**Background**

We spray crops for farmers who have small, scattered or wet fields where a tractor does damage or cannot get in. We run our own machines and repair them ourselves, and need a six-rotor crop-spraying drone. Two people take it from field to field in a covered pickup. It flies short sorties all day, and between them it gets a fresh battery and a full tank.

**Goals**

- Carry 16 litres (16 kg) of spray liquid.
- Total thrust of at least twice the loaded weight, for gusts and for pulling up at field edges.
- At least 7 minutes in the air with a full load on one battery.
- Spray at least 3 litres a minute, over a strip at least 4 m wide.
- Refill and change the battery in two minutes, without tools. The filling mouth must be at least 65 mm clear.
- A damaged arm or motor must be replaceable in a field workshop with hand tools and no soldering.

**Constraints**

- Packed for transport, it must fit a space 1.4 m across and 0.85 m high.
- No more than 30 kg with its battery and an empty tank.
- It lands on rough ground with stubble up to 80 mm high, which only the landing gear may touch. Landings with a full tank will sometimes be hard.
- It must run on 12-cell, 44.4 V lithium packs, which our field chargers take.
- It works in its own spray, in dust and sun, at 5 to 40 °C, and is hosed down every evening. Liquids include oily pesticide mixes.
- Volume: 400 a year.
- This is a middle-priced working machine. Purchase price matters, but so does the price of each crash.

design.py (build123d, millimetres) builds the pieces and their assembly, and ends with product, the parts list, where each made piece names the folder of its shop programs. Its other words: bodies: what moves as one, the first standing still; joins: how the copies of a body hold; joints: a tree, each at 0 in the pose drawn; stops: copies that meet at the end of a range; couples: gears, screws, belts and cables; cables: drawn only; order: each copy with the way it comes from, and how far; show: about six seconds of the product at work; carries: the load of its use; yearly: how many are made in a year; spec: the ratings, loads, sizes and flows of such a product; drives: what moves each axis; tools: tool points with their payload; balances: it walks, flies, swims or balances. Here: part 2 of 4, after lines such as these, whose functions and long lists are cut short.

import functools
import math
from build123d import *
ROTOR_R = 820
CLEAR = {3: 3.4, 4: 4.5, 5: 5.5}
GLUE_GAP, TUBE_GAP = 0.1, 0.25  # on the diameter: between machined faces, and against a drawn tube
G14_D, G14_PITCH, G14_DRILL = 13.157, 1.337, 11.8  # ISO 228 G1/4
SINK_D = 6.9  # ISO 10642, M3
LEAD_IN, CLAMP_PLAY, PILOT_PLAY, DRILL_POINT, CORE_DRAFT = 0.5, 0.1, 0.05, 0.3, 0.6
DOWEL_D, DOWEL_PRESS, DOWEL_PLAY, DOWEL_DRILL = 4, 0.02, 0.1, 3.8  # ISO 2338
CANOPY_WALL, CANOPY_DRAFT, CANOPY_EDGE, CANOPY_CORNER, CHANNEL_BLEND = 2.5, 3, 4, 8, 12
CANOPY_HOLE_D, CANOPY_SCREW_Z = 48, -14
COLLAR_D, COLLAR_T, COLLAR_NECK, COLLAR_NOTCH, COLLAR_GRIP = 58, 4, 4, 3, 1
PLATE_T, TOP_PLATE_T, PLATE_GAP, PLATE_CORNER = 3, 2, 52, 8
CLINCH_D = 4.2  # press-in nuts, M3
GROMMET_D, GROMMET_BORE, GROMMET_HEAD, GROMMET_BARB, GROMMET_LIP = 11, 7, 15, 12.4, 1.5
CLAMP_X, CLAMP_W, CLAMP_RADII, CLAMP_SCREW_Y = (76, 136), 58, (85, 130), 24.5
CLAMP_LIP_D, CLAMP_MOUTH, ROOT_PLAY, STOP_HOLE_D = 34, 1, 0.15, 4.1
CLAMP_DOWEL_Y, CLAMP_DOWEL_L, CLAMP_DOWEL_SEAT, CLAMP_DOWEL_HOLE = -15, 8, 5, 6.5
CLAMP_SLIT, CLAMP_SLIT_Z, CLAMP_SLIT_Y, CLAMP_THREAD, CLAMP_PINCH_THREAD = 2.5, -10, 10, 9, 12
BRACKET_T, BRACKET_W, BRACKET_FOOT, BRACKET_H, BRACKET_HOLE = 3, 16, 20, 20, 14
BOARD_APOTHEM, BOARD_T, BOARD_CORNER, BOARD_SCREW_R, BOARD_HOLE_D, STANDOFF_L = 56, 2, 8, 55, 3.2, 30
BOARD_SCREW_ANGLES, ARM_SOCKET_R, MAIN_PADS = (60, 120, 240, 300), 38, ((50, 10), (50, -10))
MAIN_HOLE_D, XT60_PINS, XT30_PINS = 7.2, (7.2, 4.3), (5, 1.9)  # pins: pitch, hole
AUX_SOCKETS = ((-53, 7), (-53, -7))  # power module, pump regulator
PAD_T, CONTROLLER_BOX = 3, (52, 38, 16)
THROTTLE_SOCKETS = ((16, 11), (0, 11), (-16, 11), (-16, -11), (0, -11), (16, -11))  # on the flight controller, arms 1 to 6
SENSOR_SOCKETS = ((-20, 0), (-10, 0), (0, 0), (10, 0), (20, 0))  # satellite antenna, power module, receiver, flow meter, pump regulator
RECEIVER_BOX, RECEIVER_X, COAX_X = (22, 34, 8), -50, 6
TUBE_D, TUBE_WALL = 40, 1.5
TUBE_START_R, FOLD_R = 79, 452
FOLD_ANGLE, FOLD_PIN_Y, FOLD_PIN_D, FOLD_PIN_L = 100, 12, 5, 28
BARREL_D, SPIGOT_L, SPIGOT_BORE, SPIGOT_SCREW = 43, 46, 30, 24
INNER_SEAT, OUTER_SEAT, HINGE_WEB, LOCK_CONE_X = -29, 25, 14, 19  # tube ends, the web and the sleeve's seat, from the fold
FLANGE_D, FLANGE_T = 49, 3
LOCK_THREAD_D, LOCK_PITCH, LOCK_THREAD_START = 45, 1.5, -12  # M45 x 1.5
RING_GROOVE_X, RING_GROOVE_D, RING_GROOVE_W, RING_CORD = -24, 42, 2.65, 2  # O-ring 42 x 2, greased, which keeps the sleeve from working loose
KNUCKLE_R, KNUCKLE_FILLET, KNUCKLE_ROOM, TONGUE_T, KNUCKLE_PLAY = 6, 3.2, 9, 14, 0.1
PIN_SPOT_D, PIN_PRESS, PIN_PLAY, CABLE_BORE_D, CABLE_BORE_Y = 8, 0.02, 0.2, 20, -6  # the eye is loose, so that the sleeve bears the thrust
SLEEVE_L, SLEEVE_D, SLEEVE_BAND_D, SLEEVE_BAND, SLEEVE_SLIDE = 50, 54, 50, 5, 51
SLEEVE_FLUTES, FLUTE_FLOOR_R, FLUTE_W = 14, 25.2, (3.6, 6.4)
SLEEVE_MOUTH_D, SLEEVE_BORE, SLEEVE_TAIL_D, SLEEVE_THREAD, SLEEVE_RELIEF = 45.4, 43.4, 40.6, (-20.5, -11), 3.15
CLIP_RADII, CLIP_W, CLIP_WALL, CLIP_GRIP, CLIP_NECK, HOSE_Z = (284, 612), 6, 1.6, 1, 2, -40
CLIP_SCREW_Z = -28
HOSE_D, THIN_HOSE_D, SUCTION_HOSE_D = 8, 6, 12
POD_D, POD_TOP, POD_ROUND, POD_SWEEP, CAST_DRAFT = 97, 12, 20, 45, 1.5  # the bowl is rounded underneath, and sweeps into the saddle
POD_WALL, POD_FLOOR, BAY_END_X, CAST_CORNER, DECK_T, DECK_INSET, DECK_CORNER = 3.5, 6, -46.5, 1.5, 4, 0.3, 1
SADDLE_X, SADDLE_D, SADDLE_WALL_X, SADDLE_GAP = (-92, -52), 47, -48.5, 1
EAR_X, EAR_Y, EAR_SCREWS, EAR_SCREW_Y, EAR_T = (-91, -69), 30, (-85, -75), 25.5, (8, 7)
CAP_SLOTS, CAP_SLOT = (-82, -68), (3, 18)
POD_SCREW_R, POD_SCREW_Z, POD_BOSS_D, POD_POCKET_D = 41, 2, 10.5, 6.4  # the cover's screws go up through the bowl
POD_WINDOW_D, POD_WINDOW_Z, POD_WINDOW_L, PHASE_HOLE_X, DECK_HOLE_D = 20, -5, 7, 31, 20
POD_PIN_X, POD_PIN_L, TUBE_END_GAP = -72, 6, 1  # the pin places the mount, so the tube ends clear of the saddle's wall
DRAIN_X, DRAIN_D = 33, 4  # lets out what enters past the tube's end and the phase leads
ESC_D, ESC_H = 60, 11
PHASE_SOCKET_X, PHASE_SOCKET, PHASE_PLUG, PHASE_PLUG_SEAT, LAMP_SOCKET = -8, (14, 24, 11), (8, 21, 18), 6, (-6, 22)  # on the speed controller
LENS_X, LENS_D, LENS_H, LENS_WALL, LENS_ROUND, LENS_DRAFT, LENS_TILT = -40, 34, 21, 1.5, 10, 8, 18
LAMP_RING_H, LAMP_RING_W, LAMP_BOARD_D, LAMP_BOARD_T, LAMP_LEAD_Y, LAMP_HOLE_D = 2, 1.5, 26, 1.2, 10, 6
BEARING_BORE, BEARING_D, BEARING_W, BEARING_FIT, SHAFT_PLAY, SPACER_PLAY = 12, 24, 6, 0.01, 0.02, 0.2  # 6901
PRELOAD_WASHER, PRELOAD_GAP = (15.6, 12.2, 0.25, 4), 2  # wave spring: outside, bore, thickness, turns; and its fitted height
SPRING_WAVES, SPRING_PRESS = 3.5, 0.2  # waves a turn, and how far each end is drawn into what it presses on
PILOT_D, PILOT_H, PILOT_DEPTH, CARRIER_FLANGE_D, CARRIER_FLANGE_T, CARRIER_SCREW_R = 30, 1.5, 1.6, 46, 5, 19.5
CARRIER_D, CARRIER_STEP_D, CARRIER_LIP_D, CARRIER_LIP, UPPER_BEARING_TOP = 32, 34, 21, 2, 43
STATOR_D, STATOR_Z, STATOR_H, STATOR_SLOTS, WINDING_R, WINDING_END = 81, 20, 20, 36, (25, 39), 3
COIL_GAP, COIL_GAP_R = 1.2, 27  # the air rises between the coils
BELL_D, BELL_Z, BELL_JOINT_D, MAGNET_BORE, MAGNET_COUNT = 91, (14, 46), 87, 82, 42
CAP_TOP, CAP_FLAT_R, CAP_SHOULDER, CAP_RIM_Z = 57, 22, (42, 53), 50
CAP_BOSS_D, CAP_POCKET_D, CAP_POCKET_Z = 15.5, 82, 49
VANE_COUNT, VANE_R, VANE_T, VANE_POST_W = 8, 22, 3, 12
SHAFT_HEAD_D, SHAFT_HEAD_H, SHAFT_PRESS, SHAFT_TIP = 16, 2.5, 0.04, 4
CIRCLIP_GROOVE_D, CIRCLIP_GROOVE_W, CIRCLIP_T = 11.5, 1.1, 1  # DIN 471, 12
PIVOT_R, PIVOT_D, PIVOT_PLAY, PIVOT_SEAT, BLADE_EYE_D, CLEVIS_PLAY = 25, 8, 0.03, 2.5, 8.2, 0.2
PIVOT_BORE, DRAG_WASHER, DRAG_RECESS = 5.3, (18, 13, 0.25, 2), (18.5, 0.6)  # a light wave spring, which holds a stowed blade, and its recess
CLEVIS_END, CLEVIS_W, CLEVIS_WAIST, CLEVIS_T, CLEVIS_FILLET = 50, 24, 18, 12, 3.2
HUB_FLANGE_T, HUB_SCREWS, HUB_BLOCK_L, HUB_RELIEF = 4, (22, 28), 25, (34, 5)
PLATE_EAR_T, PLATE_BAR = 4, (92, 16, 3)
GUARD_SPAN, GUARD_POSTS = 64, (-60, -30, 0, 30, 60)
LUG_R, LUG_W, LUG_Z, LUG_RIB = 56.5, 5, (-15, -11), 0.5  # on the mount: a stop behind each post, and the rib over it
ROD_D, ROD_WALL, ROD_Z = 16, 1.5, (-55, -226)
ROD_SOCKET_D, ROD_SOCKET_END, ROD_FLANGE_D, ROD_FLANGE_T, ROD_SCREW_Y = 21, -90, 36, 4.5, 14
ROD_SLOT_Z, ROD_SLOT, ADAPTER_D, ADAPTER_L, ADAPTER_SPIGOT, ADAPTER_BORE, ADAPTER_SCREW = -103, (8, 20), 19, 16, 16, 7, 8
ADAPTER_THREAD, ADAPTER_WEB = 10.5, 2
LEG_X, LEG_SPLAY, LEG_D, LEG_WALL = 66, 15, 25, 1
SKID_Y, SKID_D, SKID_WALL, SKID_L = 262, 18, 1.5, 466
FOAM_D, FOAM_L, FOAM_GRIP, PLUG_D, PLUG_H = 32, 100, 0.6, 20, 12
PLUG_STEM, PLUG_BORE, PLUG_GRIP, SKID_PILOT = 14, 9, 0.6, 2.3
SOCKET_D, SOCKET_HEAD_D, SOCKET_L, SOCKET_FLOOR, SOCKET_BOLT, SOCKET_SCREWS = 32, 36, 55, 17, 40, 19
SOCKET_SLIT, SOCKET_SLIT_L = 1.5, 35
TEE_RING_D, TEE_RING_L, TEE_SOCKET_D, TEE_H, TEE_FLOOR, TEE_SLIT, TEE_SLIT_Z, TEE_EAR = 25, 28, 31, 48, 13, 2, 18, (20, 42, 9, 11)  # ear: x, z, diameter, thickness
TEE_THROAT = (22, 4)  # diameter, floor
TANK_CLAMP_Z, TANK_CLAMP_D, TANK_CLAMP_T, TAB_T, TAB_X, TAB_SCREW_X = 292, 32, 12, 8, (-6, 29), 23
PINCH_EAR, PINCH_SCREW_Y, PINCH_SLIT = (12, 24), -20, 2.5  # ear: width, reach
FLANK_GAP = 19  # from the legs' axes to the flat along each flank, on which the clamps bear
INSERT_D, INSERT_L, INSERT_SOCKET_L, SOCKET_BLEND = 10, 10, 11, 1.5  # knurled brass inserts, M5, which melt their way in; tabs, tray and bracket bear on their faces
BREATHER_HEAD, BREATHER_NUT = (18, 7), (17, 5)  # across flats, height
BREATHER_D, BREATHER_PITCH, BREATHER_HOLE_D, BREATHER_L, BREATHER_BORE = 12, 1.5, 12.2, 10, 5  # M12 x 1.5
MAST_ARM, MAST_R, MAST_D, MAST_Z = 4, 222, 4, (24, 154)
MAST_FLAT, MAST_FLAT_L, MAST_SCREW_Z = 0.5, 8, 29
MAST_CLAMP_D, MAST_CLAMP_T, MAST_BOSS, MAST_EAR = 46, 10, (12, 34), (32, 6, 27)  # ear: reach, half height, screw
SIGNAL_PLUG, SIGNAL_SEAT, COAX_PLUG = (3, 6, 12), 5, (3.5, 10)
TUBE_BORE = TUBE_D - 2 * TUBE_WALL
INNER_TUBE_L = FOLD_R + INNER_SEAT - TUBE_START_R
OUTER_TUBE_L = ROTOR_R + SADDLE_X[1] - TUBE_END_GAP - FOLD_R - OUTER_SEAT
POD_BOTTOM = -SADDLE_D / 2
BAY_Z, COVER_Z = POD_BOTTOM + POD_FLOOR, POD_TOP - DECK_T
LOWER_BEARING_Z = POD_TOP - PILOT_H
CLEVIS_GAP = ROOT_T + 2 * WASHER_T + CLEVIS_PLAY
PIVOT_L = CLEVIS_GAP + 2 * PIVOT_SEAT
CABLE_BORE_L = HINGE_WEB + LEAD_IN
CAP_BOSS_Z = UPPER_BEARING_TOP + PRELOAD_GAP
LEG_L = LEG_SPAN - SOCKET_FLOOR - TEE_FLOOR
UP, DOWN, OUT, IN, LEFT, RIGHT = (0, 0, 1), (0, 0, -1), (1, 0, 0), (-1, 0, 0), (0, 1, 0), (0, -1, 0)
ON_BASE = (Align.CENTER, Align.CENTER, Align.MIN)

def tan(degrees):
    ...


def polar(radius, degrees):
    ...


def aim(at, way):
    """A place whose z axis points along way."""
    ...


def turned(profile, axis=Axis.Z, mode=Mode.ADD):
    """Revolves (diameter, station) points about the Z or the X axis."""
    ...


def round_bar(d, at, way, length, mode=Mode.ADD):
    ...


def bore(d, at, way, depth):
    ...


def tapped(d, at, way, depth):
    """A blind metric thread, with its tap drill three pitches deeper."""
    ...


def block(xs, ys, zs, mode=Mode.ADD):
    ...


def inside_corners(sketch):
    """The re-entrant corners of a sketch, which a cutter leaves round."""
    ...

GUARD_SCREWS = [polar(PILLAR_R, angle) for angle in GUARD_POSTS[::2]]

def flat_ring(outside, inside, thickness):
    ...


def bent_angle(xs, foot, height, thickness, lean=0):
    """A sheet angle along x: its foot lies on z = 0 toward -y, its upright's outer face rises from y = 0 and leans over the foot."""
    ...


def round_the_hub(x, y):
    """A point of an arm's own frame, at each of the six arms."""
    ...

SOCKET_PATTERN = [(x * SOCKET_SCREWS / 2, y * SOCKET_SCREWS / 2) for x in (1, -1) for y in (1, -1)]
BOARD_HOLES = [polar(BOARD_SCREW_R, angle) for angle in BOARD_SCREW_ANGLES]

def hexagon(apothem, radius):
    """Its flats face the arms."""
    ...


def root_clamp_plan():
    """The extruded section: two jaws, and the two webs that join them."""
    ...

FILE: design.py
def make_root_clamp():
    """Stands on dowels between the plates. The tube stops on its lip, a screw from below enters the tube and clocks it, and two more draw the slit shut."""
    half, seat = PLATE_GAP / 2, TUBE_D + ROOT_PLAY
    inner, outer = CLAMP_X
    with BuildPart() as clamp:
        extrude(root_clamp_plan(), half, both=True)
        turned([(0, inner), (CLAMP_LIP_D + 2 * LEAD_IN, inner), (CLAMP_LIP_D, inner + LEAD_IN), (CLAMP_LIP_D, TUBE_START_R), (seat, TUBE_START_R), (seat, outer - CLAMP_MOUTH), (seat + 2 * CLAMP_MOUTH, outer), (0, outer)],
               Axis.X, Mode.SUBTRACT)
        block(CLAMP_X, (CLAMP_SLIT_Y, CLAMP_W), (CLAMP_SLIT_Z - CLAMP_SLIT / 2, CLAMP_SLIT_Z + CLAMP_SLIT / 2), Mode.SUBTRACT)
        bore(4, (CLAMP_RADII[0], 0, -half), UP, half)
        for x in CLAMP_RADII:
            for y in (-CLAMP_SCREW_Y, CLAMP_SCREW_Y):
                tapped(4, (x, y, half), DOWN, CLAMP_THREAD)
            tapped(4, (x, -CLAMP_SCREW_Y, -half), UP, CLAMP_THREAD)
            bore(CLEAR[4], (x, CLAMP_SCREW_Y, -half), UP, half + CLAMP_SLIT_Z)
            tapped(4, (x, CLAMP_SCREW_Y, CLAMP_SLIT_Z + CLAMP_SLIT / 2), UP, CLAMP_PINCH_THREAD)
            for z, way in ((half, DOWN), (-half, UP)):
                bore(DOWEL_D - DOWEL_PRESS, (x, CLAMP_DOWEL_Y, z), way, CLAMP_DOWEL_SEAT)
                bore(DOWEL_DRILL, (x, CLAMP_DOWEL_Y, z), way, CLAMP_DOWEL_HOLE)
    return clamp.part


def bracket_screw_seat():
    """On the upright's outer face, in the bracket's frame."""
    rise = PLATE_GAP / 2 + CANOPY_SCREW_Z - CANOPY_WALL * tan(CANOPY_DRAFT)
    return Plane(origin=(0, -rise * tan(CANOPY_DRAFT), rise), z_dir=(0, 1, tan(CANOPY_DRAFT)))


def make_canopy_bracket():
    with BuildPart() as bracket:
        bent_angle((-BRACKET_W / 2, BRACKET_W / 2), BRACKET_FOOT, BRACKET_H, BRACKET_T, CANOPY_DRAFT)
        bore(3, (0, -BRACKET_HOLE, 0), UP, BRACKET_T)
        seat = bracket_screw_seat()
        bore(3, seat.origin, -seat.z_dir, BRACKET_T)
    return bracket.part


def make_root_collar():
    """A rubber ring that seals the canopy round the arm; z points out along the arm. Its notch passes a thin lead, or is turned down as a drain."""
    with BuildPart() as collar:
        turned([(TUBE_D - COLLAR_GRIP, -COLLAR_NECK), (CANOPY_HOLE_D + COLLAR_GRIP, -COLLAR_NECK), (CANOPY_HOLE_D + COLLAR_GRIP, 0), (COLLAR_D, 0), (COLLAR_D, COLLAR_T), (TUBE_D - COLLAR_GRIP, COLLAR_T)])
        fillet(collar.edges().filter_by(GeomType.CIRCLE).group_by(Axis.Z)[-1].sort_by(SortBy.RADIUS)[-1], COLLAR_T - 1.2)
        with BuildSketch(Plane.XY.offset(-COLLAR_NECK)):
            with Locations((TUBE_D / 2, 0)):
                SlotOverall(2 * COLLAR_NOTCH, COLLAR_NOTCH)
        extrude(amount=COLLAR_NECK + COLLAR_T, mode=Mode.SUBTRACT)
    return collar.part


ARM_PINS = list(zip(*(round_the_hub(ARM_SOCKET_R, side * XT60_PINS[0] / 2) for side in (1, -1))))
AUX_PINS = [[(x + side * XT30_PINS[0] / 2, y) for side in (1, -1)] for x, y in AUX_SOCKETS]


def make_power_board():
    with BuildPart() as board:
        with BuildSketch():
            add(hexagon(BOARD_APOTHEM, BOARD_CORNER))
            for d, centres in ((BOARD_HOLE_D, [BOARD_HOLES]), (MAIN_HOLE_D, [MAIN_PADS]), (XT60_PINS[1], ARM_PINS), (XT30_PINS[1], AUX_PINS)):
                with Locations(*[at for row in centres for at in row]):
                    Circle(d / 2, mode=Mode.SUBTRACT)
        extrude(amount=BOARD_T)
    return board.part


# ======== Arm

def tube(d, wall, length, way=UP):
    round_bar(d, (0, 0, 0), way, length)
    bore(d - 2 * wall, (0, 0, 0), way, length)


def countersink(x):
    """For the flush screw through a tube, over which the sleeve slides; its point reaches into the spigot."""
    with Locations((x, 0, TUBE_D / 2)):
        Cone(1, SINK_D / 2, SINK_D / 2 - 1, align=(Align.CENTER, Align.CENTER, Align.MAX), mode=Mode.SUBTRACT)


def arm_tube(length, screw_at, key_d, key_at):
    """The hole on top clocks the hinge; the one underneath, at the other end, clocks the tube in the hub or the motor on the tube."""
    with BuildPart() as arm:
        tube(TUBE_D, TUBE_WALL, length, OUT)
        bore(CLEAR[3], (screw_at, 0, TUBE_D / 2), DOWN, 2 * TUBE_WALL)
        countersink(screw_at)
        bore(key_d, (key_at, 0, -TUBE_D / 2), UP, 2 * TUBE_WALL)
    return arm.part


STOP_HOLE_AT, POD_PIN_AT = CLAMP_RADII[0] - TUBE_START_R, ROTOR_R + POD_PIN_X - FOLD_R - OUTER_SEAT


def make_inner_tube():
    return arm_tube(INNER_TUBE_L, INNER_TUBE_L - SPIGOT_SCREW, STOP_HOLE_D, STOP_HOLE_AT)


def make_outer_tube():
    return arm_tube(OUTER_TUBE_L, SPIGOT_SCREW, DOWEL_D + DOWEL_PLAY, POD_PIN_AT)


def knuckle_plan(way):
    """A hinge half seen along the pin: its butt face, the knuckle, and the bevel that stops the fold. way: -1 inner, 1 outer."""
    reach = FLANGE_D
    with BuildSketch() as plan:
        Polygon((0, -reach), (0, FOLD_PIN_Y), (way * (reach - FOLD_PIN_Y) * tan(FOLD_ANGLE / 2), reach), (way * 100, reach), (way * 100, -reach), align=None)
        with Locations((0, FOLD_PIN_Y)):
            Circle(KNUCKLE_R)
        fillet(inside_corners(plan.sketch_local), KNUCKLE_FILLET)
    return plan.sketch


def spigot_profile(seat, way):
    """The end that is bonded into a tube, from the tube's end to the bottom of its bore."""
    d, end = TUBE_BORE - TUBE_GAP, seat + way * SPIGOT_L
    return [(d, seat), (d, end - way), (d - 2, end), (SPIGOT_BORE, end), (SPIGOT_BORE, way * HINGE_WEB), (0, way * HINGE_WEB)]


def inner_hinge_outside():
    """From the knuckle, over the thread, to the flange's face."""
    crest = LOCK_THREAD_START - (LOCK_THREAD_D - BARREL_D) / 2
    return [(BARREL_D, KNUCKLE_R), (BARREL_D, LOCK_THREAD_START), (LOCK_THREAD_D, crest), (LOCK_THREAD_D, INNER_SEAT + FLANGE_T)]


def inner_hinge_profile():
    *thread_blank, shoulder = inner_hinge_outside()
    near, far = RING_GROOVE_X + RING_GROOVE_W, RING_GROOVE_X
    groove = [(LOCK_THREAD_D, near), (RING_GROOVE_D, near), (RING_GROOVE_D, far), (LOCK_THREAD_D, far)]
    return [(0, KNUCKLE_R), *thread_blank, *groove, shoulder, (FLANGE_D, INNER_SEAT + FLANGE_T), (FLANGE_D, INNER_SEAT), *spigot_profile(INNER_SEAT, -1)]


def lock_cone(d):
    """The point at this diameter on the 45 degree cone by which the sleeve pulls the outer half."""
    return d, LOCK_CONE_X + (BARREL_D - d) / 2


def outer_hinge_profile():
    return [(0, -KNUCKLE_R), (BARREL_D, -KNUCKLE_R), lock_cone(BARREL_D), lock_cone(TUBE_D), (TUBE_D, OUTER_SEAT), *spigot_profile(OUTER_SEAT, 1)]


def cable_way(way):
    """Passes the arm's plugs; its mouth is chamfered for the leads. way: -1 inner, 1 outer."""
    mouth = CABLE_BORE_D + 4 * LEAD_IN
    with BuildPart() as cut:
        turned([(d, way * x) for d, x in ((0, -KNUCKLE_R), (mouth, -KNUCKLE_R), (mouth, -LEAD_IN), (CABLE_BORE_D, LEAD_IN), (CABLE_BORE_D, CABLE_BORE_L), (0, CABLE_BORE_L))], Axis.X)
    return Pos(0, CABLE_BORE_Y, 0) * cut.part


def fork_slot():
    """The room for the tongue, seen along the arm."""
    with BuildSketch(Plane.YZ.offset(-KNUCKLE_ROOM)) as slot:
        with Locations((CABLE_BORE_Y + 20, 0)):
            Rectangle(40, TONGUE_T)
    return slot.sketch


def make_inner_hinge():
    """The fork, with the sleeve's thread. The flange only shields the sleeve's mouth."""
    with BuildPart() as hinge:
        turned(inner_hinge_profile(), Axis.X)
        extrude(knuckle_plan(-1), FLANGE_D, both=True, mode=Mode.INTERSECT)
        add(cable_way(-1), mode=Mode.SUBTRACT)
        extrude(fork_slot(), KNUCKLE_ROOM + KNUCKLE_R, mode=Mode.SUBTRACT)
        for side in (1, -1):
            bore(PIN_SPOT_D, (0, FOLD_PIN_Y, side * FOLD_PIN_L / 2), (0, 0, side), BARREL_D)
        bore(FOLD_PIN_D - PIN_PRESS, (0, FOLD_PIN_Y, -FOLD_PIN_L / 2), UP, FOLD_PIN_L)
        bore(3, (INNER_SEAT - SPIGOT_SCREW, 0, 0), UP, TUBE_D)
        countersink(INNER_SEAT - SPIGOT_SCREW)
    return hinge.part


def make_outer_hinge():
    """The tongue, with the cone that leads the sleeve on and seats it."""
    with BuildPart() as hinge:
        turned(outer_hinge_profile(), Axis.X)
        extrude(knuckle_plan(1), FLANGE_D, both=True, mode=Mode.INTERSECT)
        add(cable_way(1), mode=Mode.SUBTRACT)
        for side in (1, -1):
            bore(2 * KNUCKLE_ROOM, (0, FOLD_PIN_Y, side * (TONGUE_T - KNUCKLE_PLAY) / 2), (0, 0, side), BARREL_D)
        bore(FOLD_PIN_D + PIN_PLAY, (0, FOLD_PIN_Y, -TONGUE_T), UP, 2 * TONGUE_T)
        bore(3, (OUTER_SEAT + SPIGOT_SCREW, 0, 0), UP, TUBE_D)
        countersink(OUTER_SEAT + SPIGOT_SCREW)
    return hinge.part


def sleeve_section():
    """The corners of the extruded, fluted bar that the sleeve is turned from."""
    crest, (floor_w, crest_w) = SLEEVE_D / 2 + 0.6, FLUTE_W
    flute = [(crest, -crest_w / 2), (FLUTE_FLOOR_R, -floor_w / 2), (FLUTE_FLOOR_R, floor_w / 2), (crest, crest_w / 2)]
    return [tuple(Vector(corner).rotate(Axis.Z, 360 * k / SLEEVE_FLUTES))[:2] for k in range(SLEEVE_FLUTES) for corner in flute]


def sleeve_outside():
    end, rise = SLEEVE_L / 2, (SLEEVE_D - SLEEVE_BAND_D) / 2
    half = [(SLEEVE_BAND_D - 2 * LEAD_IN, end), (SLEEVE_BAND_D, end - LEAD_IN), (SLEEVE_BAND_D, end - SLEEVE_BAND + rise), (SLEEVE_D, end - SLEEVE_BAND)]
    return [*half, *((d, -z) for d, z in reversed(half))]


def sleeve_mouth(d):
    """The lead-in, the O-ring's seat, and the thread's chamfer down to this diameter."""
    mouth, start = -SLEEVE_L / 2, SLEEVE_THREAD[0]
    return [(SLEEVE_MOUTH_D + 2 * LEAD_IN, mouth), (SLEEVE_MOUTH_D, mouth + LEAD_IN), (SLEEVE_MOUTH_D, start), (d, start + (SLEEVE_MOUTH_D - d) / 2)]


def sleeve_tail():
    """The cone that hooks behind the outer half, and the bore that rides on the tube."""
    return [lock_cone(SLEEVE_BORE), lock_cone(SLEEVE_TAIL_D), (SLEEVE_TAIL_D, SLEEVE_L / 2)]


def sleeve_inside():
    end = SLEEVE_THREAD[1]
    return [*sleeve_mouth(LOCK_THREAD_D), (LOCK_THREAD_D, end), (SLEEVE_MOUTH_D, end), (SLEEVE_MOUTH_D, end + SLEEVE_RELIEF), (SLEEVE_BORE, end + SLEEVE_RELIEF), *sleeve_tail()]


def make_lock_sleeve():
    """A union nut: screwed onto the inner half, it draws the butt faces together and takes the thrust's moment in tension."""
    with BuildPart() as sleeve:
        with BuildSketch():
            Polygon(*sleeve_section(), align=None)
        extrude(amount=SLEEVE_L / 2, both=True)
        turned(sleeve_outside() + sleeve_inside(), mode=Mode.INTERSECT)
    return sleeve.part


def make_hose_clip():
    """A springy loop: a screw across its neck draws the large ring onto the arm; the small one carries the hose. x points up."""
    with BuildPart() as clip:
        for grow, taper, mode in ((CLIP_WALL, 1, Mode.ADD), (0, -1, Mode.SUBTRACT)):
            with BuildSketch():
                Circle((TUBE_D - CLIP_GRIP) / 2 + grow)
                with Locations((HOSE_Z, 0)):
                    Circle(HOSE_D / 2 + 0.2 + grow)
                with Locations((HOSE_Z / 2, 0)):
                    Rectangle(-HOSE_Z, CLIP_NECK + 2 * grow)
            extrude(amount=CLIP_W / 2, both=True, taper=taper, mode=mode)
        bore(CLEAR[3], (CLIP_SCREW_Z, -CLIP_W, 0), LEFT, 2 * CLIP_W)
    return clip.part


# ======== Motor pod

POD_SCREW_ANGLES = [45 + 90 * k for k in range(4)]
POD_SCREWS = [polar(POD_SCREW_R, angle) for angle in POD_SCREW_ANGLES]
CARRIER_SCREWS = [polar(CARRIER_SCREW_R, angle) for angle in POD_SCREW_ANGLES]
ROD_SCREWS = [(0, side * ROD_SCREW_Y) for side in (1, -1)]
EAR_HOLES = [(x, side * EAR_SCREW_Y) for x in EAR_SCREWS for side in (1, -1)]
HUB_HOLES = [(x * HUB_SCREWS[0] / 2, y * HUB_SCREWS[1] / 2) for x in (1, -1) for y in (1, -1)]
PARTING_Z = -SADDLE_GAP / 2


def drafted_pad(xs, half_width, z, height, corner=2):
    """A cast pad that stands on the plane z, upward or downward."""
    with BuildSketch(Plane.XY.offset(z)) as pad:
        with Locations((sum(xs) / 2, 0)):
            RectangleRounded(xs[1] - xs[0], 2 * half_width, corner)
    return extrude(pad.sketch, height, taper=CAST_DRAFT, mode=Mode.PRIVATE)


def saddle(xs, z, way):
    """Half a solid round bar along the arm, with draft on its ends."""
    return Solid.make_cylinder(SADDLE_D / 2, 100, Plane.YZ.offset(-120)) & drafted_pad(xs, SADDLE_D, z, way * SADDLE_D)


def pod_plan(inset=0):
    """A circle under the motor, which sweeps into the saddle."""
    with BuildSketch() as plan:
        Circle(POD_D / 2 - inset)
        Rectangle(-SADDLE_X[0], SADDLE_D - 2 * inset, align=(Align.MAX, Align.CENTER))
        fillet(inside_corners(plan.sketch_local), POD_SWEEP + inset)
    return plan.sketch


def bowl(inset, top, bottom, radius):
    """The pod's plan, drawn down from top with draft, and rounded underneath along its sides."""
    plan = pod_plan(inset - (top - PARTING_Z) * tan(CAST_DRAFT))
    with BuildPart() as body:
        extrude(Plane(origin=(0, 0, top), x_dir=OUT, z_dir=DOWN) * plan, top - bottom, taper=CAST_DRAFT)
        fillet(body.edges().group_by(Axis.Z)[0].sort_by(Axis.X)[1:], radius)
    return body.part


def mount_bay():
    """The room for the controller, open upward, with four bosses in its wall."""
    with BuildPart() as bay:
        add(bowl(POD_WALL, POD_TOP, BAY_Z, POD_ROUND - POD_FLOOR))
        split(bisect_by=Plane(origin=(BAY_END_X, 0, COVER_Z), z_dir=(1, 0, tan(CAST_DRAFT))))
        fillet(bay.faces().sort_by(Axis.X)[0].edges().sort_by(Axis.Z)[:-1], CAST_CORNER)
        for angle in POD_SCREW_ANGLES:
            with BuildSketch(Plane.XY.offset(BAY_Z)) as boss:
                SlotCenterPoint(polar(POD_SCREW_R + 4, angle), polar(POD_SCREW_R, angle), POD_BOSS_D + 2 * (COVER_Z - BAY_Z) * tan(CAST_DRAFT))
            extrude(boss.sketch, POD_TOP - BAY_Z, taper=CAST_DRAFT, mode=Mode.SUBTRACT)
    return bay.part


def mount_pockets():
    """For the heads of the cover's screws, cored from below."""
    depth = POD_SCREW_Z - POD_BOTTOM
    return [Solid.make_cone(POD_POCKET_D / 2 + depth * tan(CAST_DRAFT), POD_POCKET_D / 2, depth, Plane(origin=(x, y, POD_BOTTOM))) for x, y in POD_SCREWS]


def mount_trough():
    """The bed of the arm's tube."""
    with BuildPart() as trough:
        round_bar(TUBE_D, (SADDLE_X[0] - 10, 0, 0), OUT, SADDLE_X[1] - SADDLE_X[0] + 20)
        split(bisect_by=Plane(origin=(SADDLE_X[1], 0, -TUBE_D / 2), z_dir=(-1, 0, tan(1))))
    return trough.part


def shoulder(xs, z):
    """The pod's plan, as high as the cover, and the top of the saddle, between two stations along the arm."""
    with BuildPart() as upper:
        extrude(Pos(0, 0, z) * pod_plan(), POD_TOP - z, taper=CAST_DRAFT)
        add(saddle((SADDLE_X[0], 0), z, 1))
        add(drafted_pad(xs, POD_D, z, SADDLE_D), mode=Mode.INTERSECT)
    return upper.part


@functools.cache
def mount_casting(stock=0):
    """As it leaves the die, with stock on the cover's seat. Under its throat are the lamp's pad, and a ring that centres the lens."""
    ring = LENS_D - 2 * LENS_WALL - 2 * LAMP_RING_H * tan(LENS_DRAFT) - TUBE_GAP
    lug = drafted_pad((POD_SCREW_R, LUG_R), LUG_W / 2, PARTING_Z, LUG_Z[0] - PARTING_Z, 1) - drafted_pad((POD_D / 2 + LUG_RIB, POD_D), LUG_W, PARTING_Z, LUG_Z[1] - PARTING_Z)
    with BuildPart() as mount:
        add(bowl(0, PARTING_Z, POD_BOTTOM, POD_ROUND))
        add(shoulder((SADDLE_X[1] + TUBE_D / 2 * tan(1), POD_D), PARTING_Z))
        with BuildSketch(Plane.XZ):
            Polygon((SADDLE_WALL_X, COVER_Z + stock), (POD_D, COVER_Z + stock), (POD_D, SADDLE_D), (SADDLE_WALL_X - (SADDLE_D - COVER_Z) * tan(CAST_DRAFT), SADDLE_D), align=None)
        extrude(amount=POD_D, both=True, mode=Mode.SUBTRACT)
        add(drafted_pad(EAR_X, EAR_Y, PARTING_Z, -EAR_T[0]))
        with PolarLocations(0, len(GUARD_POSTS), GUARD_POSTS[0], GUARD_POSTS[-1] - GUARD_POSTS[0], endpoint=True):
            add(lug)
        with Locations((LENS_X, 0, POD_BOTTOM)):
            Cone(LENS_D / 2, LENS_D / 2 + POD_FLOOR * tan(LENS_DRAFT), POD_FLOOR, align=ON_BASE)
        add(Pos(LENS_X, 0, POD_BOTTOM - LAMP_RING_H) * flat_ring(ring, ring - 2 * LAMP_RING_W, LAMP_RING_H))
        add([mount_trough(), mount_bay(), *mount_pockets()], mode=Mode.SUBTRACT)
    return mount.part


def make_motor_mount():
    """A shallow bowl that holds the speed controller, and the lower half of the clamp on the arm."""
    with BuildPart() as mount:
        add(mount_casting())
        for x, y in EAR_HOLES:
            bore(3, (x, y, PARTING_Z), DOWN, EAR_T[0])
        for x, y in POD_SCREWS:
            bore(CLEAR[3], (x, y, POD_SCREW_Z), UP, COVER_Z - POD_SCREW_Z)
        for x, y in ROD_SCREWS + GUARD_SCREWS:
            bore(3, (x, y, POD_BOTTOM), UP, POD_FLOOR)
        bore(LAMP_HOLE_D, (LENS_X, LAMP_LEAD_Y, POD_BOTTOM), UP, 2 * POD_FLOOR)
        bore(DRAIN_D, (DRAIN_X, 0, POD_BOTTOM), UP, 2 * POD_FLOOR)
        bore(POD_WINDOW_D, (SADDLE_X[1] - 1, 0, POD_WINDOW_Z), OUT, POD_WINDOW_L + 1)
        bore(DOWEL_D - DOWEL_PRESS, (POD_PIN_X, 0, 0), DOWN, SADDLE_D)
    return mount.part


@functools.cache
def clamp_cap_casting():
    """Its shoulders carry the pod's rim on, and slope down to the ears."""
    face = SADDLE_GAP / 2
    ears = face + EAR_T[1]
    with BuildPart() as cap:
        add(shoulder(SADDLE_X, face))
        split(bisect_by=Plane(origin=(EAR_X[1], 0, ears), z_dir=(ears - POD_TOP, 0, SADDLE_X[1] - EAR_X[1])), keep=Keep.BOTTOM)
        add(saddle(SADDLE_X, face, 1))
        add(drafted_pad(EAR_X, EAR_Y, face, EAR_T[1]))
        bore(TUBE_D, (SADDLE_X[0] - 1, 0, 0), OUT, 60)
        with BuildSketch(Plane.XY.offset(TUBE_D / 2 - 5)):
            with Locations(*[(x, 0) for x in CAP_SLOTS]):
                SlotOverall(CAP_SLOT[1], CAP_SLOT[0], rotation=90)
        extrude(amount=10, taper=-3, mode=Mode.SUBTRACT)
    return cap.part


def make_clamp_cap():
    with BuildPart() as cap:
        add(clamp_cap_casting())
        for x, y in EAR_HOLES:
            bore(CLEAR[3], (x, y, 0), UP, SADDLE_GAP + EAR_T[1])
    return cap.part


def cover_outline():
    with BuildSketch() as outline:
        add(pod_plan(DECK_INSET))
        split(bisect_by=Plane.YZ.offset(SADDLE_WALL_X + DECK_INSET))
        fillet(outline.vertices().group_by(Axis.X)[0], DECK_CORNER)
        Circle(DECK_HOLE_D / 2, mode=Mode.SUBTRACT)
        with Locations((PHASE_HOLE_X, 0)):
            Circle(GROMMET_D / 2, mode=Mode.SUBTRACT)
        with Locations(*CARRIER_SCREWS):
            Circle(CLEAR[3] / 2, mode=Mode.SUBTRACT)
    return outline.sketch


def make_pod_cover():
    """The deck: it closes the bowl, on a bead of sealant, and carries the motor in a pilot."""
    with BuildPart() as cover:
        extrude(cover_outline(), DECK_T)
        bore(PILOT_D, (0, 0, DECK_T), DOWN, PILOT_DEPTH)
        for x, y in POD_SCREWS:
            bore(3, (x, y, 0), UP, DECK_T)
    return cover.part


def lens_body(inset):
    """A dome that hangs from z = 0 and is deepest outboard, inset from its outer skin."""
    slope = Plane(origin=(0, 0, -LENS_H), z_dir=(tan(LENS_TILT), 0, 1)).offset(inset)
    with BuildPart() as dome:
        turned([(0, 0), *((LENS_D - 2 * inset + 2 * z * tan(LENS_DRAFT), z) for z in (0, -LENS_D)), (0, -LENS_D)])
        split(bisect_by=slope)
        fillet(dome.faces().filter_by(slope).edges(), LENS_ROUND - inset)
    return dome.part


def make_lamp_lens():
    with BuildPart() as lens:
        add(lens_body(0))
        add(lens_body(LENS_WALL), mode=Mode.SUBTRACT)
    return lens.part


def lamp_board_outline():
    with BuildSketch() as outline:
        Circle(LAMP_BOARD_D / 2)
    return outline.sketch


def make_lamp_board():
    """Is bonded under the mount's throat, with its lamps facing down."""
    with BuildPart() as board:
        extrude(lamp_board_outline(), LAMP_BOARD_T)
    return board.part


def carrier_outside():
    flange_top, top = POD_TOP + CARRIER_FLANGE_T, UPPER_BEARING_TOP + CARRIER_LIP
    pilot, seat = PILOT_D - PILOT_PLAY, CARRIER_D - GLUE_GAP / 2
    return [(pilot - 2 * LEAD_IN, LOWER_BEARING_Z), (pilot, LOWER_BEARING_Z + LEAD_IN), (pilot, POD_TOP), (CARRIER_FLANGE_D, POD_TOP), (CARRIER_FLANGE_D, flange_top), (CARRIER_STEP_D, flange_top),
            (CARRIER_STEP_D, STATOR_Z), (seat, STATOR_Z), (seat, top - LEAD_IN), (seat - 2 * LEAD_IN, top)]


def carrier_inside():
    seat = BEARING_D - BEARING_FIT
    return [(CARRIER_LIP_D, UPPER_BEARING_TOP + CARRIER_LIP), (CARRIER_LIP_D, UPPER_BEARING_TOP), (seat, UPPER_BEARING_TOP), (seat, LOWER_BEARING_Z + LEAD_IN), (seat + 2 * LEAD_IN, LOWER_BEARING_Z)]

def make_stator_carrier():
    """Both bearings and their spacer lie in one bore, between its lip and the deck."""
    with BuildPart() as carrier:
        turned(carrier_outside() + carrier_inside())
        for x, y in CARRIER_SCREWS:
            bore(3, (x, y, POD_TOP), UP, CARRIER_FLANGE_T)
    return carrier.part


SPACER_L = UPPER_BEARING_TOP - LOWER_BEARING_Z - 2 * BEARING_W


def make_bearing_spacer():
    return flat_ring(BEARING_D - SPACER_PLAY, CARRIER_LIP_D, SPACER_L)


def rotor_cap_top():
    return [(2 * CAP_FLAT_R, CAP_TOP), (2 * CAP_SHOULDER[0], CAP_SHOULDER[1]), (BELL_D, CAP_RIM_Z), (BELL_D, BELL_Z[1])]


def rotor_cap_spigot():
    spigot = BELL_JOINT_D - GLUE_GAP / 2
    return [(spigot, BELL_Z[1]), (spigot, UPPER_BEARING_TOP + LEAD_IN), (spigot - 2 * LEAD_IN, UPPER_BEARING_TOP)]


def rotor_cap_airway():
    """What is cut from the cap's underside. It leaves radial vanes, each on a post of the spigot, which fling air out under the rim."""
    with BuildSketch() as vane:
        Circle(BELL_D / 2 + 2)
        Circle(CAP_POCKET_D / 2, mode=Mode.SUBTRACT)
        Rectangle(BELL_D, VANE_POST_W, align=(Align.MIN, Align.CENTER), mode=Mode.INTERSECT)
        with Locations(((VANE_R + BELL_D / 2) / 2, 0)):
            SlotOverall(BELL_D / 2 - VANE_R, VANE_T)
        fillet(inside_corners(vane.sketch_local), CLEVIS_FILLET)
    with BuildSketch() as airway:
        Circle(BELL_D / 2 + 1)
        Circle(CAP_BOSS_D / 2, mode=Mode.SUBTRACT)
        with PolarLocations(0, VANE_COUNT):
            add(vane.sketch, mode=Mode.SUBTRACT)
    return airway.sketch


def make_rotor_cap():
    """Closed on top against the spray. Air enters under the bell, rises through the windings and leaves by the slots under the rim."""
    with BuildPart() as cap:
        turned([(BEARING_BORE, CAP_TOP), *rotor_cap_top(), *rotor_cap_spigot(), (BEARING_BORE, UPPER_BEARING_TOP)])
        extrude(Pos(0, 0, UPPER_BEARING_TOP) * rotor_cap_airway(), CAP_POCKET_Z - UPPER_BEARING_TOP, dir=UP, mode=Mode.SUBTRACT)
        bore(VANE_R, (0, 0, UPPER_BEARING_TOP), UP, PRELOAD_GAP)
        for x, y in HUB_HOLES:
            bore(3, (x, y, CAP_TOP), DOWN, CAP_TOP - CAP_POCKET_Z)
    return cap.part


def shaft_profile():
    """From the tip to the head, which centres the propeller. The journal slides into both bearings, on retaining compound that cures under the wave spring's preload."""
    tip, groove, journal = LOWER_BEARING_Z - SHAFT_TIP, LOWER_BEARING_Z - CIRCLIP_T, BEARING_BORE - SHAFT_PLAY
    top = CAP_TOP + SHAFT_HEAD_H
    return [(journal - 2 * LEAD_IN, tip), (journal, tip + LEAD_IN), (journal, groove), (CIRCLIP_GROOVE_D, groove), (CIRCLIP_GROOVE_D, groove + CIRCLIP_GROOVE_W), (journal, groove + CIRCLIP_GROOVE_W), (journal, UPPER_BEARING_TOP),
            (BEARING_BORE + SHAFT_PRESS, CAP_BOSS_Z), (BEARING_BORE + SHAFT_PRESS, CAP_TOP), (SHAFT_HEAD_D - PILOT_PLAY, CAP_TOP), (SHAFT_HEAD_D - PILOT_PLAY, top - LEAD_IN), (SHAFT_HEAD_D - PILOT_PLAY - 2 * LEAD_IN, top)]


def make_motor_shaft():
    profile = shaft_profile()
    with BuildPart() as shaft:
        turned([(0, profile[0][1]), *profile, (0, profile[-1][1])])
    return shaft.part


def clevis_plan(flange=False):
    """Two lobes that carry the blades, joined by a waist."""
    with BuildSketch() as plan:
        with Locations(*[(end * (PIVOT_R + CLEVIS_END - CLEVIS_W / 2) / 2, 0) for end in (1, -1)]):
            SlotOverall(CLEVIS_END - PIVOT_R + CLEVIS_W / 2, CLEVIS_W)
        if flange:
            Circle(CAP_FLAT_R)
        Rectangle(2 * PIVOT_R, CLEVIS_WAIST)
        fillet(inside_corners(plan.sketch_local), CLEVIS_FILLET)
    return plan.sketch


def make_propeller_hub():
    with BuildPart() as hub:
        extrude(clevis_plan(flange=True), HUB_FLANGE_T)
        extrude(clevis_plan(), CLEVIS_T)
        with Locations((0, 0, CLEVIS_T)):
            Box(HUB_BLOCK_L, CLEVIS_WAIST, CLEVIS_GAP, align=ON_BASE)
        for end in (1, -1):
            block(sorted((end * HUB_RELIEF[0], end * 60)), (-CLEVIS_W, CLEVIS_W), (0, HUB_RELIEF[1]), Mode.SUBTRACT)
            bore(5, (end * PIVOT_R, 0, 0), UP, CLEVIS_T)
            bore(PIVOT_D, (end * PIVOT_R, 0, CLEVIS_T), DOWN, PIVOT_SEAT)
        bore(SHAFT_HEAD_D, (0, 0, 0), UP, SHAFT_HEAD_H + 0.5)
        for x, y in HUB_HOLES:
            bore(CLEAR[3], (x, y, 0), UP, HUB_FLANGE_T)
    return hub.part


def plate_bar_plan():
    with BuildSketch() as bar:
        SlotOverall(*PLATE_BAR[:2])
    return bar.sketch


def make_propeller_plate():
    with BuildPart() as plate:
        extrude(clevis_plan(), PLATE_EAR_T)
        extrude(plate_bar_plan(), PLATE_EAR_T + PLATE_BAR[2])
        for end in (1, -1):
            for d, depth in ((CLEAR[5], PLATE_EAR_T + PLATE_BAR[2]), (PIVOT_D, PIVOT_SEAT), DRAG_RECESS):
                bore(d, (end * PIVOT_R, 0, 0), UP, depth)
    return plate.part


def pivot_bush_outside():
    d = PIVOT_D - PIVOT_PLAY
    return [(d - LEAD_IN, PIVOT_L), (d, PIVOT_L - LEAD_IN / 2), (d, LEAD_IN / 2), (d - LEAD_IN, 0)]


def make_pivot_bush():
    """Seated in hub and plate, and clamped between them by the fully tightened screw. The blade swings on it."""
    with BuildPart() as bush:
        turned([(PIVOT_BORE, PIVOT_L), *pivot_bush_outside(), (PIVOT_BORE, 0)])
    return bush.part


# ======== Drop rod

ROD_L = ROD_Z[0] - ROD_Z[1]
ROD_SOCKET_L = POD_BOTTOM - ROD_SOCKET_END


def rod_socket_outside():
    return [(ROD_SOCKET_D - 2 * LEAD_IN, -ROD_SOCKET_L), (ROD_SOCKET_D, LEAD_IN - ROD_SOCKET_L), (ROD_SOCKET_D, -ROD_FLANGE_T), (ROD_FLANGE_D, -ROD_FLANGE_T), (ROD_FLANGE_D, 0)]


def make_rod_socket():
    """Its flange's top is z = 0."""
    with BuildPart() as socket:
        turned([(0, -ROD_SOCKET_L), *rod_socket_outside(), (0, 0)])
        bore(ROD_D + TUBE_GAP, (0, 0, -ROD_SOCKET_L), UP, ROD_Z[0] - ROD_SOCKET_END)
        bore(ROD_D - 2 * ROD_WALL, (0, 0, 0), DOWN, ROD_SOCKET_L)
        for x, y in ROD_SCREWS:
            bore(CLEAR[3], (x, y, 0), DOWN, ROD_FLANGE_T)
    return socket.part


def make_drop_rod():
    """The thin hose enters by the slot and runs down inside."""
    with BuildPart() as rod:
        tube(ROD_D, ROD_WALL, ROD_L)
        with BuildSketch(Plane.YZ):
            with Locations((0, ROD_SLOT_Z - ROD_Z[1])):
                SlotOverall(ROD_SLOT[1], ROD_SLOT[0], rotation=90)
        extrude(amount=-ROD_D, mode=Mode.SUBTRACT)
        bore(CLEAR[3], (0, 0, ADAPTER_SCREW), OUT, ROD_D)
    return rod.part


def adapter_outside():
    spigot = ROD_D - 2 * ROD_WALL - TUBE_GAP
    return [(spigot - 2 * LEAD_IN, ADAPTER_SPIGOT), (spigot, ADAPTER_SPIGOT - LEAD_IN), (spigot, 0), (ADAPTER_D, 0), (ADAPTER_D, -ADAPTER_L)]


def make_nozzle_adapter():
    """Is bonded into the rod's end, and takes the nozzle's G1/4 stem. The cross screw only locates it."""
    with BuildPart() as adapter:
        turned([(ADAPTER_BORE, ADAPTER_SPIGOT), *adapter_outside(), (G14_D, -ADAPTER_L), (G14_D, ADAPTER_THREAD - ADAPTER_L), (G14_DRILL, ADAPTER_THREAD - ADAPTER_L), (G14_DRILL, -ADAPTER_WEB), (ADAPTER_BORE, -ADAPTER_WEB)])
        bore(3, (0, 0, ADAPTER_SCREW), OUT, ROD_D)
    return adapter.part


# ======== Landing gear

def socket_outside():
    top = SOCKET_HEAD_D / 2 * tan(LEG_SPLAY) + 0.5
    step = (SOCKET_HEAD_D - SOCKET_D) / 2
    return [(SOCKET_D - 2 * LEAD_IN, -SOCKET_L), (SOCKET_D, LEAD_IN - SOCKET_L), (SOCKET_D, -SOCKET_FLOOR - step), (SOCKET_HEAD_D, -SOCKET_FLOOR), (SOCKET_HEAD_D, top)]


def socket_face():
    """The slanted face that lies under the hub."""
    return Plane(Rot(LEG_SPLAY, 0, 0))


def make_leg_socket():
    """Slit across its mouth: the bolt through the leg draws both jaws onto it."""
    outside, face = socket_outside(), socket_face()
    with BuildPart() as socket:
        turned([(0, -SOCKET_L), *outside, (0, outside[-1][1])])
        split(bisect_by=face, keep=Keep.BOTTOM)
        bore(LEG_D + CLAMP_PLAY, (0, 0, -SOCKET_FLOOR), DOWN, SOCKET_L)
        block((-SOCKET_SLIT / 2, SOCKET_SLIT / 2), (-SOCKET_D, SOCKET_D), (-SOCKET_L, SOCKET_SLIT_L - SOCKET_L), Mode.SUBTRACT)
        bore(CLEAR[4], (-SOCKET_D, 0, -SOCKET_BOLT), OUT, 2 * SOCKET_D)
        for at in SOCKET_PATTERN:
            tapped(4, face.from_local_coords(at), -face.z_dir, CLAMP_THREAD)
    return socket.part


def make_leg():
    with BuildPart() as leg:
        tube(LEG_D, LEG_WALL, LEG_L)
        bore(CLEAR[4], (-LEG_D, 0, LEG_L + SOCKET_FLOOR - SOCKET_BOLT), OUT, 2 * LEG_D)
    return leg.part


def tee_leg_core():
    """The leg's bore, the throat under it and the slit beside it."""
    with BuildPart() as core:
        round_bar(LEG_D + TUBE_GAP, (0, 0, TEE_FLOOR), UP, TEE_H)
        turned([(0, TEE_THROAT[1]), (TEE_THROAT[0] - 2, TEE_THROAT[1]), (TEE_THROAT[0], TEE_FLOOR), (0, TEE_FLOOR)])
        block((0, 2 * TEE_EAR[0]), (-TEE_SLIT / 2, TEE_SLIT / 2), (TEE_SLIT_Z, TEE_FLOOR + TEE_H))
    return core.part


def make_leg_tee():
    """Origin on the skid's axis; the leg stands in it along z, pinched by a screw through the ears."""
    ear_x, ear_z, ear_d, ear_t = TEE_EAR
    with BuildPart() as tee:
        round_bar(TEE_RING_D, (-TEE_RING_L / 2, 0, 0), OUT, TEE_RING_L)
        turned([(0, 0), (TEE_RING_D - 3, 0), (TEE_SOCKET_D, TEE_FLOOR), (TEE_SOCKET_D, TEE_H), (0, TEE_H)])
        with BuildSketch(Plane.XZ):
            SlotCenterPoint((ear_x - 4, ear_z), (ear_x, ear_z), ear_d)
        extrude(amount=ear_t / 2, both=True, taper=1.5)
        bore(SKID_D + TUBE_GAP, (-TEE_RING_L, 0, 0), OUT, 2 * TEE_RING_L)
        add(tee_leg_core(), mode=Mode.SUBTRACT)
        bore(CLEAR[3], (ear_x, -ear_t, ear_z), LEFT, 2 * ear_t)
        bore(CLEAR[3], (0, 0, 0), LEFT, TEE_RING_D)  # for the screw into the skid
    return tee.part


def make_skid():
    with BuildPart() as skid:
        round_bar(SKID_D, (-SKID_L / 2, 0, 0), OUT, SKID_L)
        bore(SKID_D - 2 * SKID_WALL, (-SKID_L / 2, 0, 0), OUT, SKID_L)
        for x in (LEG_X, -LEG_X):
            bore(SKID_PILOT, (x, 0, 0), LEFT, SKID_D)
    return skid.part


def make_foam_sleeve():
    return flat_ring(FOAM_D, SKID_D - FOAM_GRIP, FOAM_L)


def make_skid_plug():
    stem = SKID_D - 2 * SKID_WALL + PLUG_GRIP
    with BuildPart() as plug:
        turned([(0, PLUG_H), (PLUG_D - 1, PLUG_H), (PLUG_D, 0), (stem, 0), (stem, 1 - PLUG_STEM), (stem - 2, -PLUG_STEM), (PLUG_BORE, -PLUG_STEM), (PLUG_BORE - 1, PLUG_H - 4), (0, PLUG_H - 4)])
        fillet(plug.edges().sort_by(Axis.Z)[-1], 2.5)
    return plug.part


def tank_clamp_plan():
    """A ring round the leg, the tab that lies against the tank's flank, and an ear across the slit."""
    with BuildSketch() as plan:
        Circle(TANK_CLAMP_D / 2)
        with Locations((sum(TAB_X) / 2, FLANK_GAP - TAB_T / 2)):
            RectangleRounded(TAB_X[1] - TAB_X[0], TAB_T, 2)
        RectangleRounded(*PINCH_EAR, 1, align=(Align.CENTER, Align.MAX))
        fillet(inside_corners(plan.sketch_local), CLEVIS_FILLET)
    return plan.sketch


def make_tank_clamp():
    with BuildPart() as clamp:
        extrude(tank_clamp_plan(), TANK_CLAMP_T / 2, both=True)
        bore(LEG_D + CLAMP_PLAY, (0, 0, -TANK_CLAMP_T), UP, 2 * TANK_CLAMP_T)
        block((-PINCH_SLIT / 2, PINCH_SLIT / 2), (-PINCH_EAR[1], 0), (-TANK_CLAMP_T, TANK_CLAMP_T), Mode.SUBTRACT)
        bore(CLEAR[5], (TAB_SCREW_X, FLANK_GAP, 0), RIGHT, TAB_T)
        bore(CLEAR[3], (0, PINCH_SCREW_Y, 0), IN, PINCH_EAR[0])
        bore(3, (0, PINCH_SCREW_Y, 0), OUT, PINCH_EAR[0])
    return clamp.part


# ======== Antenna mast

def mast_clamp_plan():
    """Seen along the arm, y up."""
    with BuildSketch() as plan:
        Circle(MAST_CLAMP_D / 2)
        Rectangle(*MAST_BOSS, align=(Align.CENTER, Align.MIN))
        Rectangle(MAST_EAR[0], 2 * MAST_EAR[1], align=(Align.MIN, Align.CENTER))
        fillet(inside_corners(plan.sketch_local), CLEVIS_FILLET)
    return plan.sketch


def make_mast_clamp():
    with BuildPart() as clamp:
        extrude(mast_clamp_plan(), MAST_CLAMP_T / 2, both=True)
        bore(TUBE_D + CLAMP_PLAY, (0, 0, -MAST_CLAMP_T), UP, 2 * MAST_CLAMP_T)
        block((0, 2 * MAST_EAR[0]), (-CLAMP_SLIT / 2, CLAMP_SLIT / 2), (-MAST_CLAMP_T, MAST_CLAMP_T), Mode.SUBTRACT)
        bore(MAST_D + GLUE_GAP, (0, MAST_Z[0], 0), LEFT, MAST_BOSS[1])
        add(Solid.make_cone((MAST_D + GLUE_GAP) / 2, 0, DRILL_POINT * MAST_D, Plane(origin=(0, MAST_Z[0], 0), z_dir=RIGHT)), mode=Mode.SUBTRACT)
        bore(CLEAR[3], (MAST_EAR[2], 0, 0), LEFT, MAST_EAR[1])
        bore(3, (MAST_EAR[2], 0, 0), RIGHT, MAST_EAR[1])
        bore(3, (0, MAST_SCREW_Z, 0), OUT, MAST_BOSS[0])
    return clamp.part


def make_mast():
    """Slender enough to sway at 29 Hz, below the rotors' 35 to 67. One flat takes the clamp's screw, the other sets the compass's heading."""
    length = MAST_Z[1] - MAST_Z[0]
    with BuildPart() as mast:
        round_bar(MAST_D, (0, 0, 0), UP, length)
        for zs in ((0, MAST_FLAT_L), (length - MAST_FLAT_L, length)):
            block((-MAST_D, MAST_D), (MAST_D / 2 - MAST_FLAT, MAST_D), zs, Mode.SUBTRACT)
    return mast.part


# ======== Bought: fasteners and bearings

def shank(d, length):
    return [(d, 0), (d, 0.12 * d - length), (0.77 * d, -length), (0, -length)]


def hex_socket(across, top, depth):
    with BuildSketch(Plane.XY.offset(top)) as key:
        RegularPolygon(across / 2, 6, major_radius=False)
    extrude(key.sketch, -depth, mode=Mode.SUBTRACT)


def make_cap_screw(d, length):
    head, key = {3: (5.5, 2.5), 4: (7, 3), 5: (8.5, 4)}[d]
    with BuildPart() as screw:
        turned([(0, d), (0.9 * head, d), (head, 0.9 * d), (head, 0), *shank(d, length)])
        hex_socket(key, d, 0.55 * d)
    return screw.part


def make_button_screw(d, length):
    head, high, key = 1.9 * d, 0.55 * d, {3: 2, 4: 2.5, 5: 3}[d]
    with BuildPart() as screw:
        turned([(0, high), (0.45 * head, high), (0.9 * head, 0.4 * high), (head, 0.15 * high), (head, 0), *shank(d, length)])
        hex_socket(key, high, 0.6 * high)
    return screw.part


def make_sunk_screw():
    with BuildPart() as screw:
        turned([(0, 0), (6.72, 0), (3, -1.86), *shank(3, 5)[1:]])
        hex_socket(2, 0, 1.1)
    return screw.part


def make_tapping_screw():
    with BuildPart() as screw:
        turned([(0, 2.4), (3.6, 2.4), (5.5, 1.4), (5.5, 0), (2.9, 0), (2.9, -7.2), (0.6, -9.5), (0, -9.5)])
    return screw.part


def make_lock_nut(d):
    across, high, total = {3: (5.5, 2.4, 4), 4: (7, 3.2, 5)}[d]
    with BuildPart() as nut:
        with BuildSketch():
            RegularPolygon(across / 2, 6, major_radius=False)
        extrude(amount=high)
        turned([(0, high), (0.94 * across, high), (0.8 * across, total), (0, total)])
        bore(d, (0, 0, 0), UP, total)
    return nut.part


def make_clinch_nut():
    with BuildPart() as nut:
        turned([(3, -0.9), (CLINCH_D, -0.9), (CLINCH_D, 0), (6.3, 0), (6.3, 1.5), (3, 1.5)])
    return nut.part


def hex_bar(across, length, hole):
    """A spacer or a thin nut."""
    with BuildPart() as bar:
        with BuildSketch():
            RegularPolygon(across / 2, 6, major_radius=False)
            Circle(hole / 2, mode=Mode.SUBTRACT)
        extrude(amount=length)
    return bar.part


def make_dowel(d, length):
    with BuildPart() as pin:
        round_bar(d, (0, 0, 0), UP, length)
        chamfer(pin.edges().filter_by(GeomType.CIRCLE), d / 10)
    return pin.part


def make_insert():
    with BuildPart() as insert:
        turned([(5, 0), (INSERT_D, 0), (INSERT_D, -INSERT_L), (5, -INSERT_L)])
    return insert.part


def make_wave_spring(outside, inside, thickness, turns, fitted):
    """Flat wire, coiled crest to crest, about z = 0."""
    height = fitted + 2 * SPRING_PRESS
    pitch = height / turns
    rise = (pitch - thickness) / 2 - 0.01
    last_crest = round(360 * turns - 180 / SPRING_WAVES)

    def underside(angle):
        level = sum(min(max((angle / 360 - turn) * SPRING_WAVES + 0.5, 0), 1) for turn in range(1, turns))
        return pitch * level + rise * (1 - polar(1, SPRING_WAVES * angle)[0]) - height / 2

    rims = [Edge.make_spline([Vector(*polar(d / 2, angle), underside(angle)) for angle in range(0, last_crest, 10)]) for d in (outside, inside)]
    with BuildPart() as spring:
        add(Solid.extrude(Face.make_surface_from_curves(*rims), (0, 0, thickness)))
    return spring.part


def make_vent_valve():
    """A breather with a face seal, held in the cap by a nut. Air enters under its hood; the liquid presses the valve inside it shut."""
    across, height = BREATHER_HEAD
    with BuildPart() as valve:
        with BuildSketch():
            RegularPolygon(across / 2, 6, major_radius=False)
        extrude(amount=height)
        chamfer(valve.edges().group_by(Axis.Z)[-1], 1)
        round_bar(BREATHER_D, (0, 0, 0), DOWN, BREATHER_L)
        bore(BREATHER_BORE, (0, 0, height / 2 + 1), DOWN, height + BREATHER_L)
        bore(2, (0, -across, height / 2), LEFT, 2 * across)
    return valve.part


def make_o_ring():
    with BuildPart() as ring:
        Torus((RING_GROOVE_D + RING_CORD) / 2, RING_CORD / 2)
    return ring.part


def make_circlip():
    with BuildPart() as clip:
        add(flat_ring(15.4, CIRCLIP_GROOVE_D, CIRCLIP_T))
        block((0, 10), (-1, 1), (0, CIRCLIP_T), Mode.SUBTRACT)
    return clip.part


# ======== Bought: drives

def make_stator():
    """A wound 36-slot lamination stack on a hub pierced by six round holes."""
    inner, outer = WINDING_R
    with BuildPart() as stator:
        with BuildSketch(Plane.XY.offset(STATOR_Z)):
            Circle(STATOR_D / 2)
            Circle(CARRIER_D / 2, mode=Mode.SUBTRACT)
            with PolarLocations(STATOR_D / 2, STATOR_SLOTS):
                Rectangle(2 * (STATOR_D / 2 - outer) - 0.4, 1.6, mode=Mode.SUBTRACT)
            with PolarLocations((CARRIER_D / 2 + inner) / 2, 6):
                Circle(2.5, mode=Mode.SUBTRACT)
        extrude(amount=STATOR_H)
        low, high = STATOR_Z - WINDING_END, STATOR_Z + STATOR_H + WINDING_END - 1
        turned([(2 * inner, low + 1), (2 * inner + 2, low), (2 * outer - 2, low), (2 * outer, low + 1), (2 * outer, high - 1), (2 * outer - 2, high), (2 * inner + 2, high), (2 * inner, high - 1)])
        with BuildSketch(Plane.XY.offset(low)):
            with PolarLocations((COIL_GAP_R + STATOR_D / 2) / 2, STATOR_SLOTS):
                Rectangle(STATOR_D / 2 - COIL_GAP_R, COIL_GAP)
        extrude(amount=high - low, mode=Mode.SUBTRACT)
    return stator.part


def make_magnet_ring():
    """The steel skirt of the bell, with its magnets."""
    with BuildPart() as ring:
        turned([(BELL_JOINT_D, BELL_Z[0]), (BELL_D - 1, BELL_Z[0]), (BELL_D, BELL_Z[0] + 0.5), (BELL_D, BELL_Z[1]), (BELL_JOINT_D, BELL_Z[1])])
        with BuildSketch(Plane.XY.offset(STATOR_Z)):
            with PolarLocations((BELL_JOINT_D + MAGNET_BORE) / 4 + 0.25, MAGNET_COUNT):
                Rectangle((BELL_JOINT_D - MAGNET_BORE) / 2 + 0.5, 5)
        extrude(amount=STATOR_H)
    return ring.part


def cased(size, corner=3):
    """A cased or potted module, standing on z = 0."""
    with BuildPart() as case:
        with BuildSketch():
            RectangleRounded(*size[:2], corner)
        extrude(amount=size[2])
        chamfer(case.edges().group_by(Axis.Z)[-1], 0.8)
    return case.part


def signal_seat(at, z):
    """Where a signal plug stands in a socket whose mouth is at z."""
    return Pos(*at, z - SIGNAL_SEAT)


PHASE_SEAT = Pos(PHASE_SOCKET_X - PHASE_PLUG_SEAT, 0, ESC_H + PHASE_SOCKET[2] / 2) * Rot(0, 90, 0)
COAX_SEAT = aim((COAX_X, SIGNAL_SEAT - RECEIVER_BOX[1] / 2, RECEIVER_BOX[2] / 2), RIGHT)
BUTTON_PLUG_SEAT = Pos(CONTROLLER_BOX[0] / 2 - SIGNAL_SEAT, 0, CONTROLLER_BOX[2] / 2) * Rot(0, 90, 0)  # in the flight controller's front


def make_speed_controller():
    """Potted with its own supply and throttle leads."""
    sockets = [PHASE_SEAT * plain_box(PHASE_PLUG), signal_seat(LAMP_SOCKET, ESC_H) * plain_box(SIGNAL_PLUG)]
    with BuildPart() as case:
        round_bar(ESC_D, (0, 0, 0), UP, ESC_H)
        chamfer(case.edges().sort_by(Axis.Z)[-1], 0.8)
        with Locations((PHASE_SOCKET_X, 0, ESC_H)):
            Box(*PHASE_SOCKET, align=(Align.MAX, Align.CENTER, Align.MIN))
        add(sockets, mode=Mode.SUBTRACT)
    return case.part


def make_flight_controller():
    plug = plain_box(SIGNAL_PLUG)
    with BuildPart() as case:
        add(cased(CONTROLLER_BOX))
        add([BUTTON_PLUG_SEAT * plug, *(signal_seat(at, CONTROLLER_BOX[2]) * plug for at in THROTTLE_SOCKETS + SENSOR_SOCKETS)], mode=Mode.SUBTRACT)
    return case.part


def make_coax_plug():
    with BuildPart() as plug:
        round_bar(COAX_PLUG[0], (0, 0, 0), UP, COAX_PLUG[1])
    return plug.part


def make_receiver():
    socket = COAX_SEAT * make_coax_plug()
    with BuildPart() as case:
        add(cased(RECEIVER_BOX))
        add(socket, mode=Mode.SUBTRACT)
    return case.part
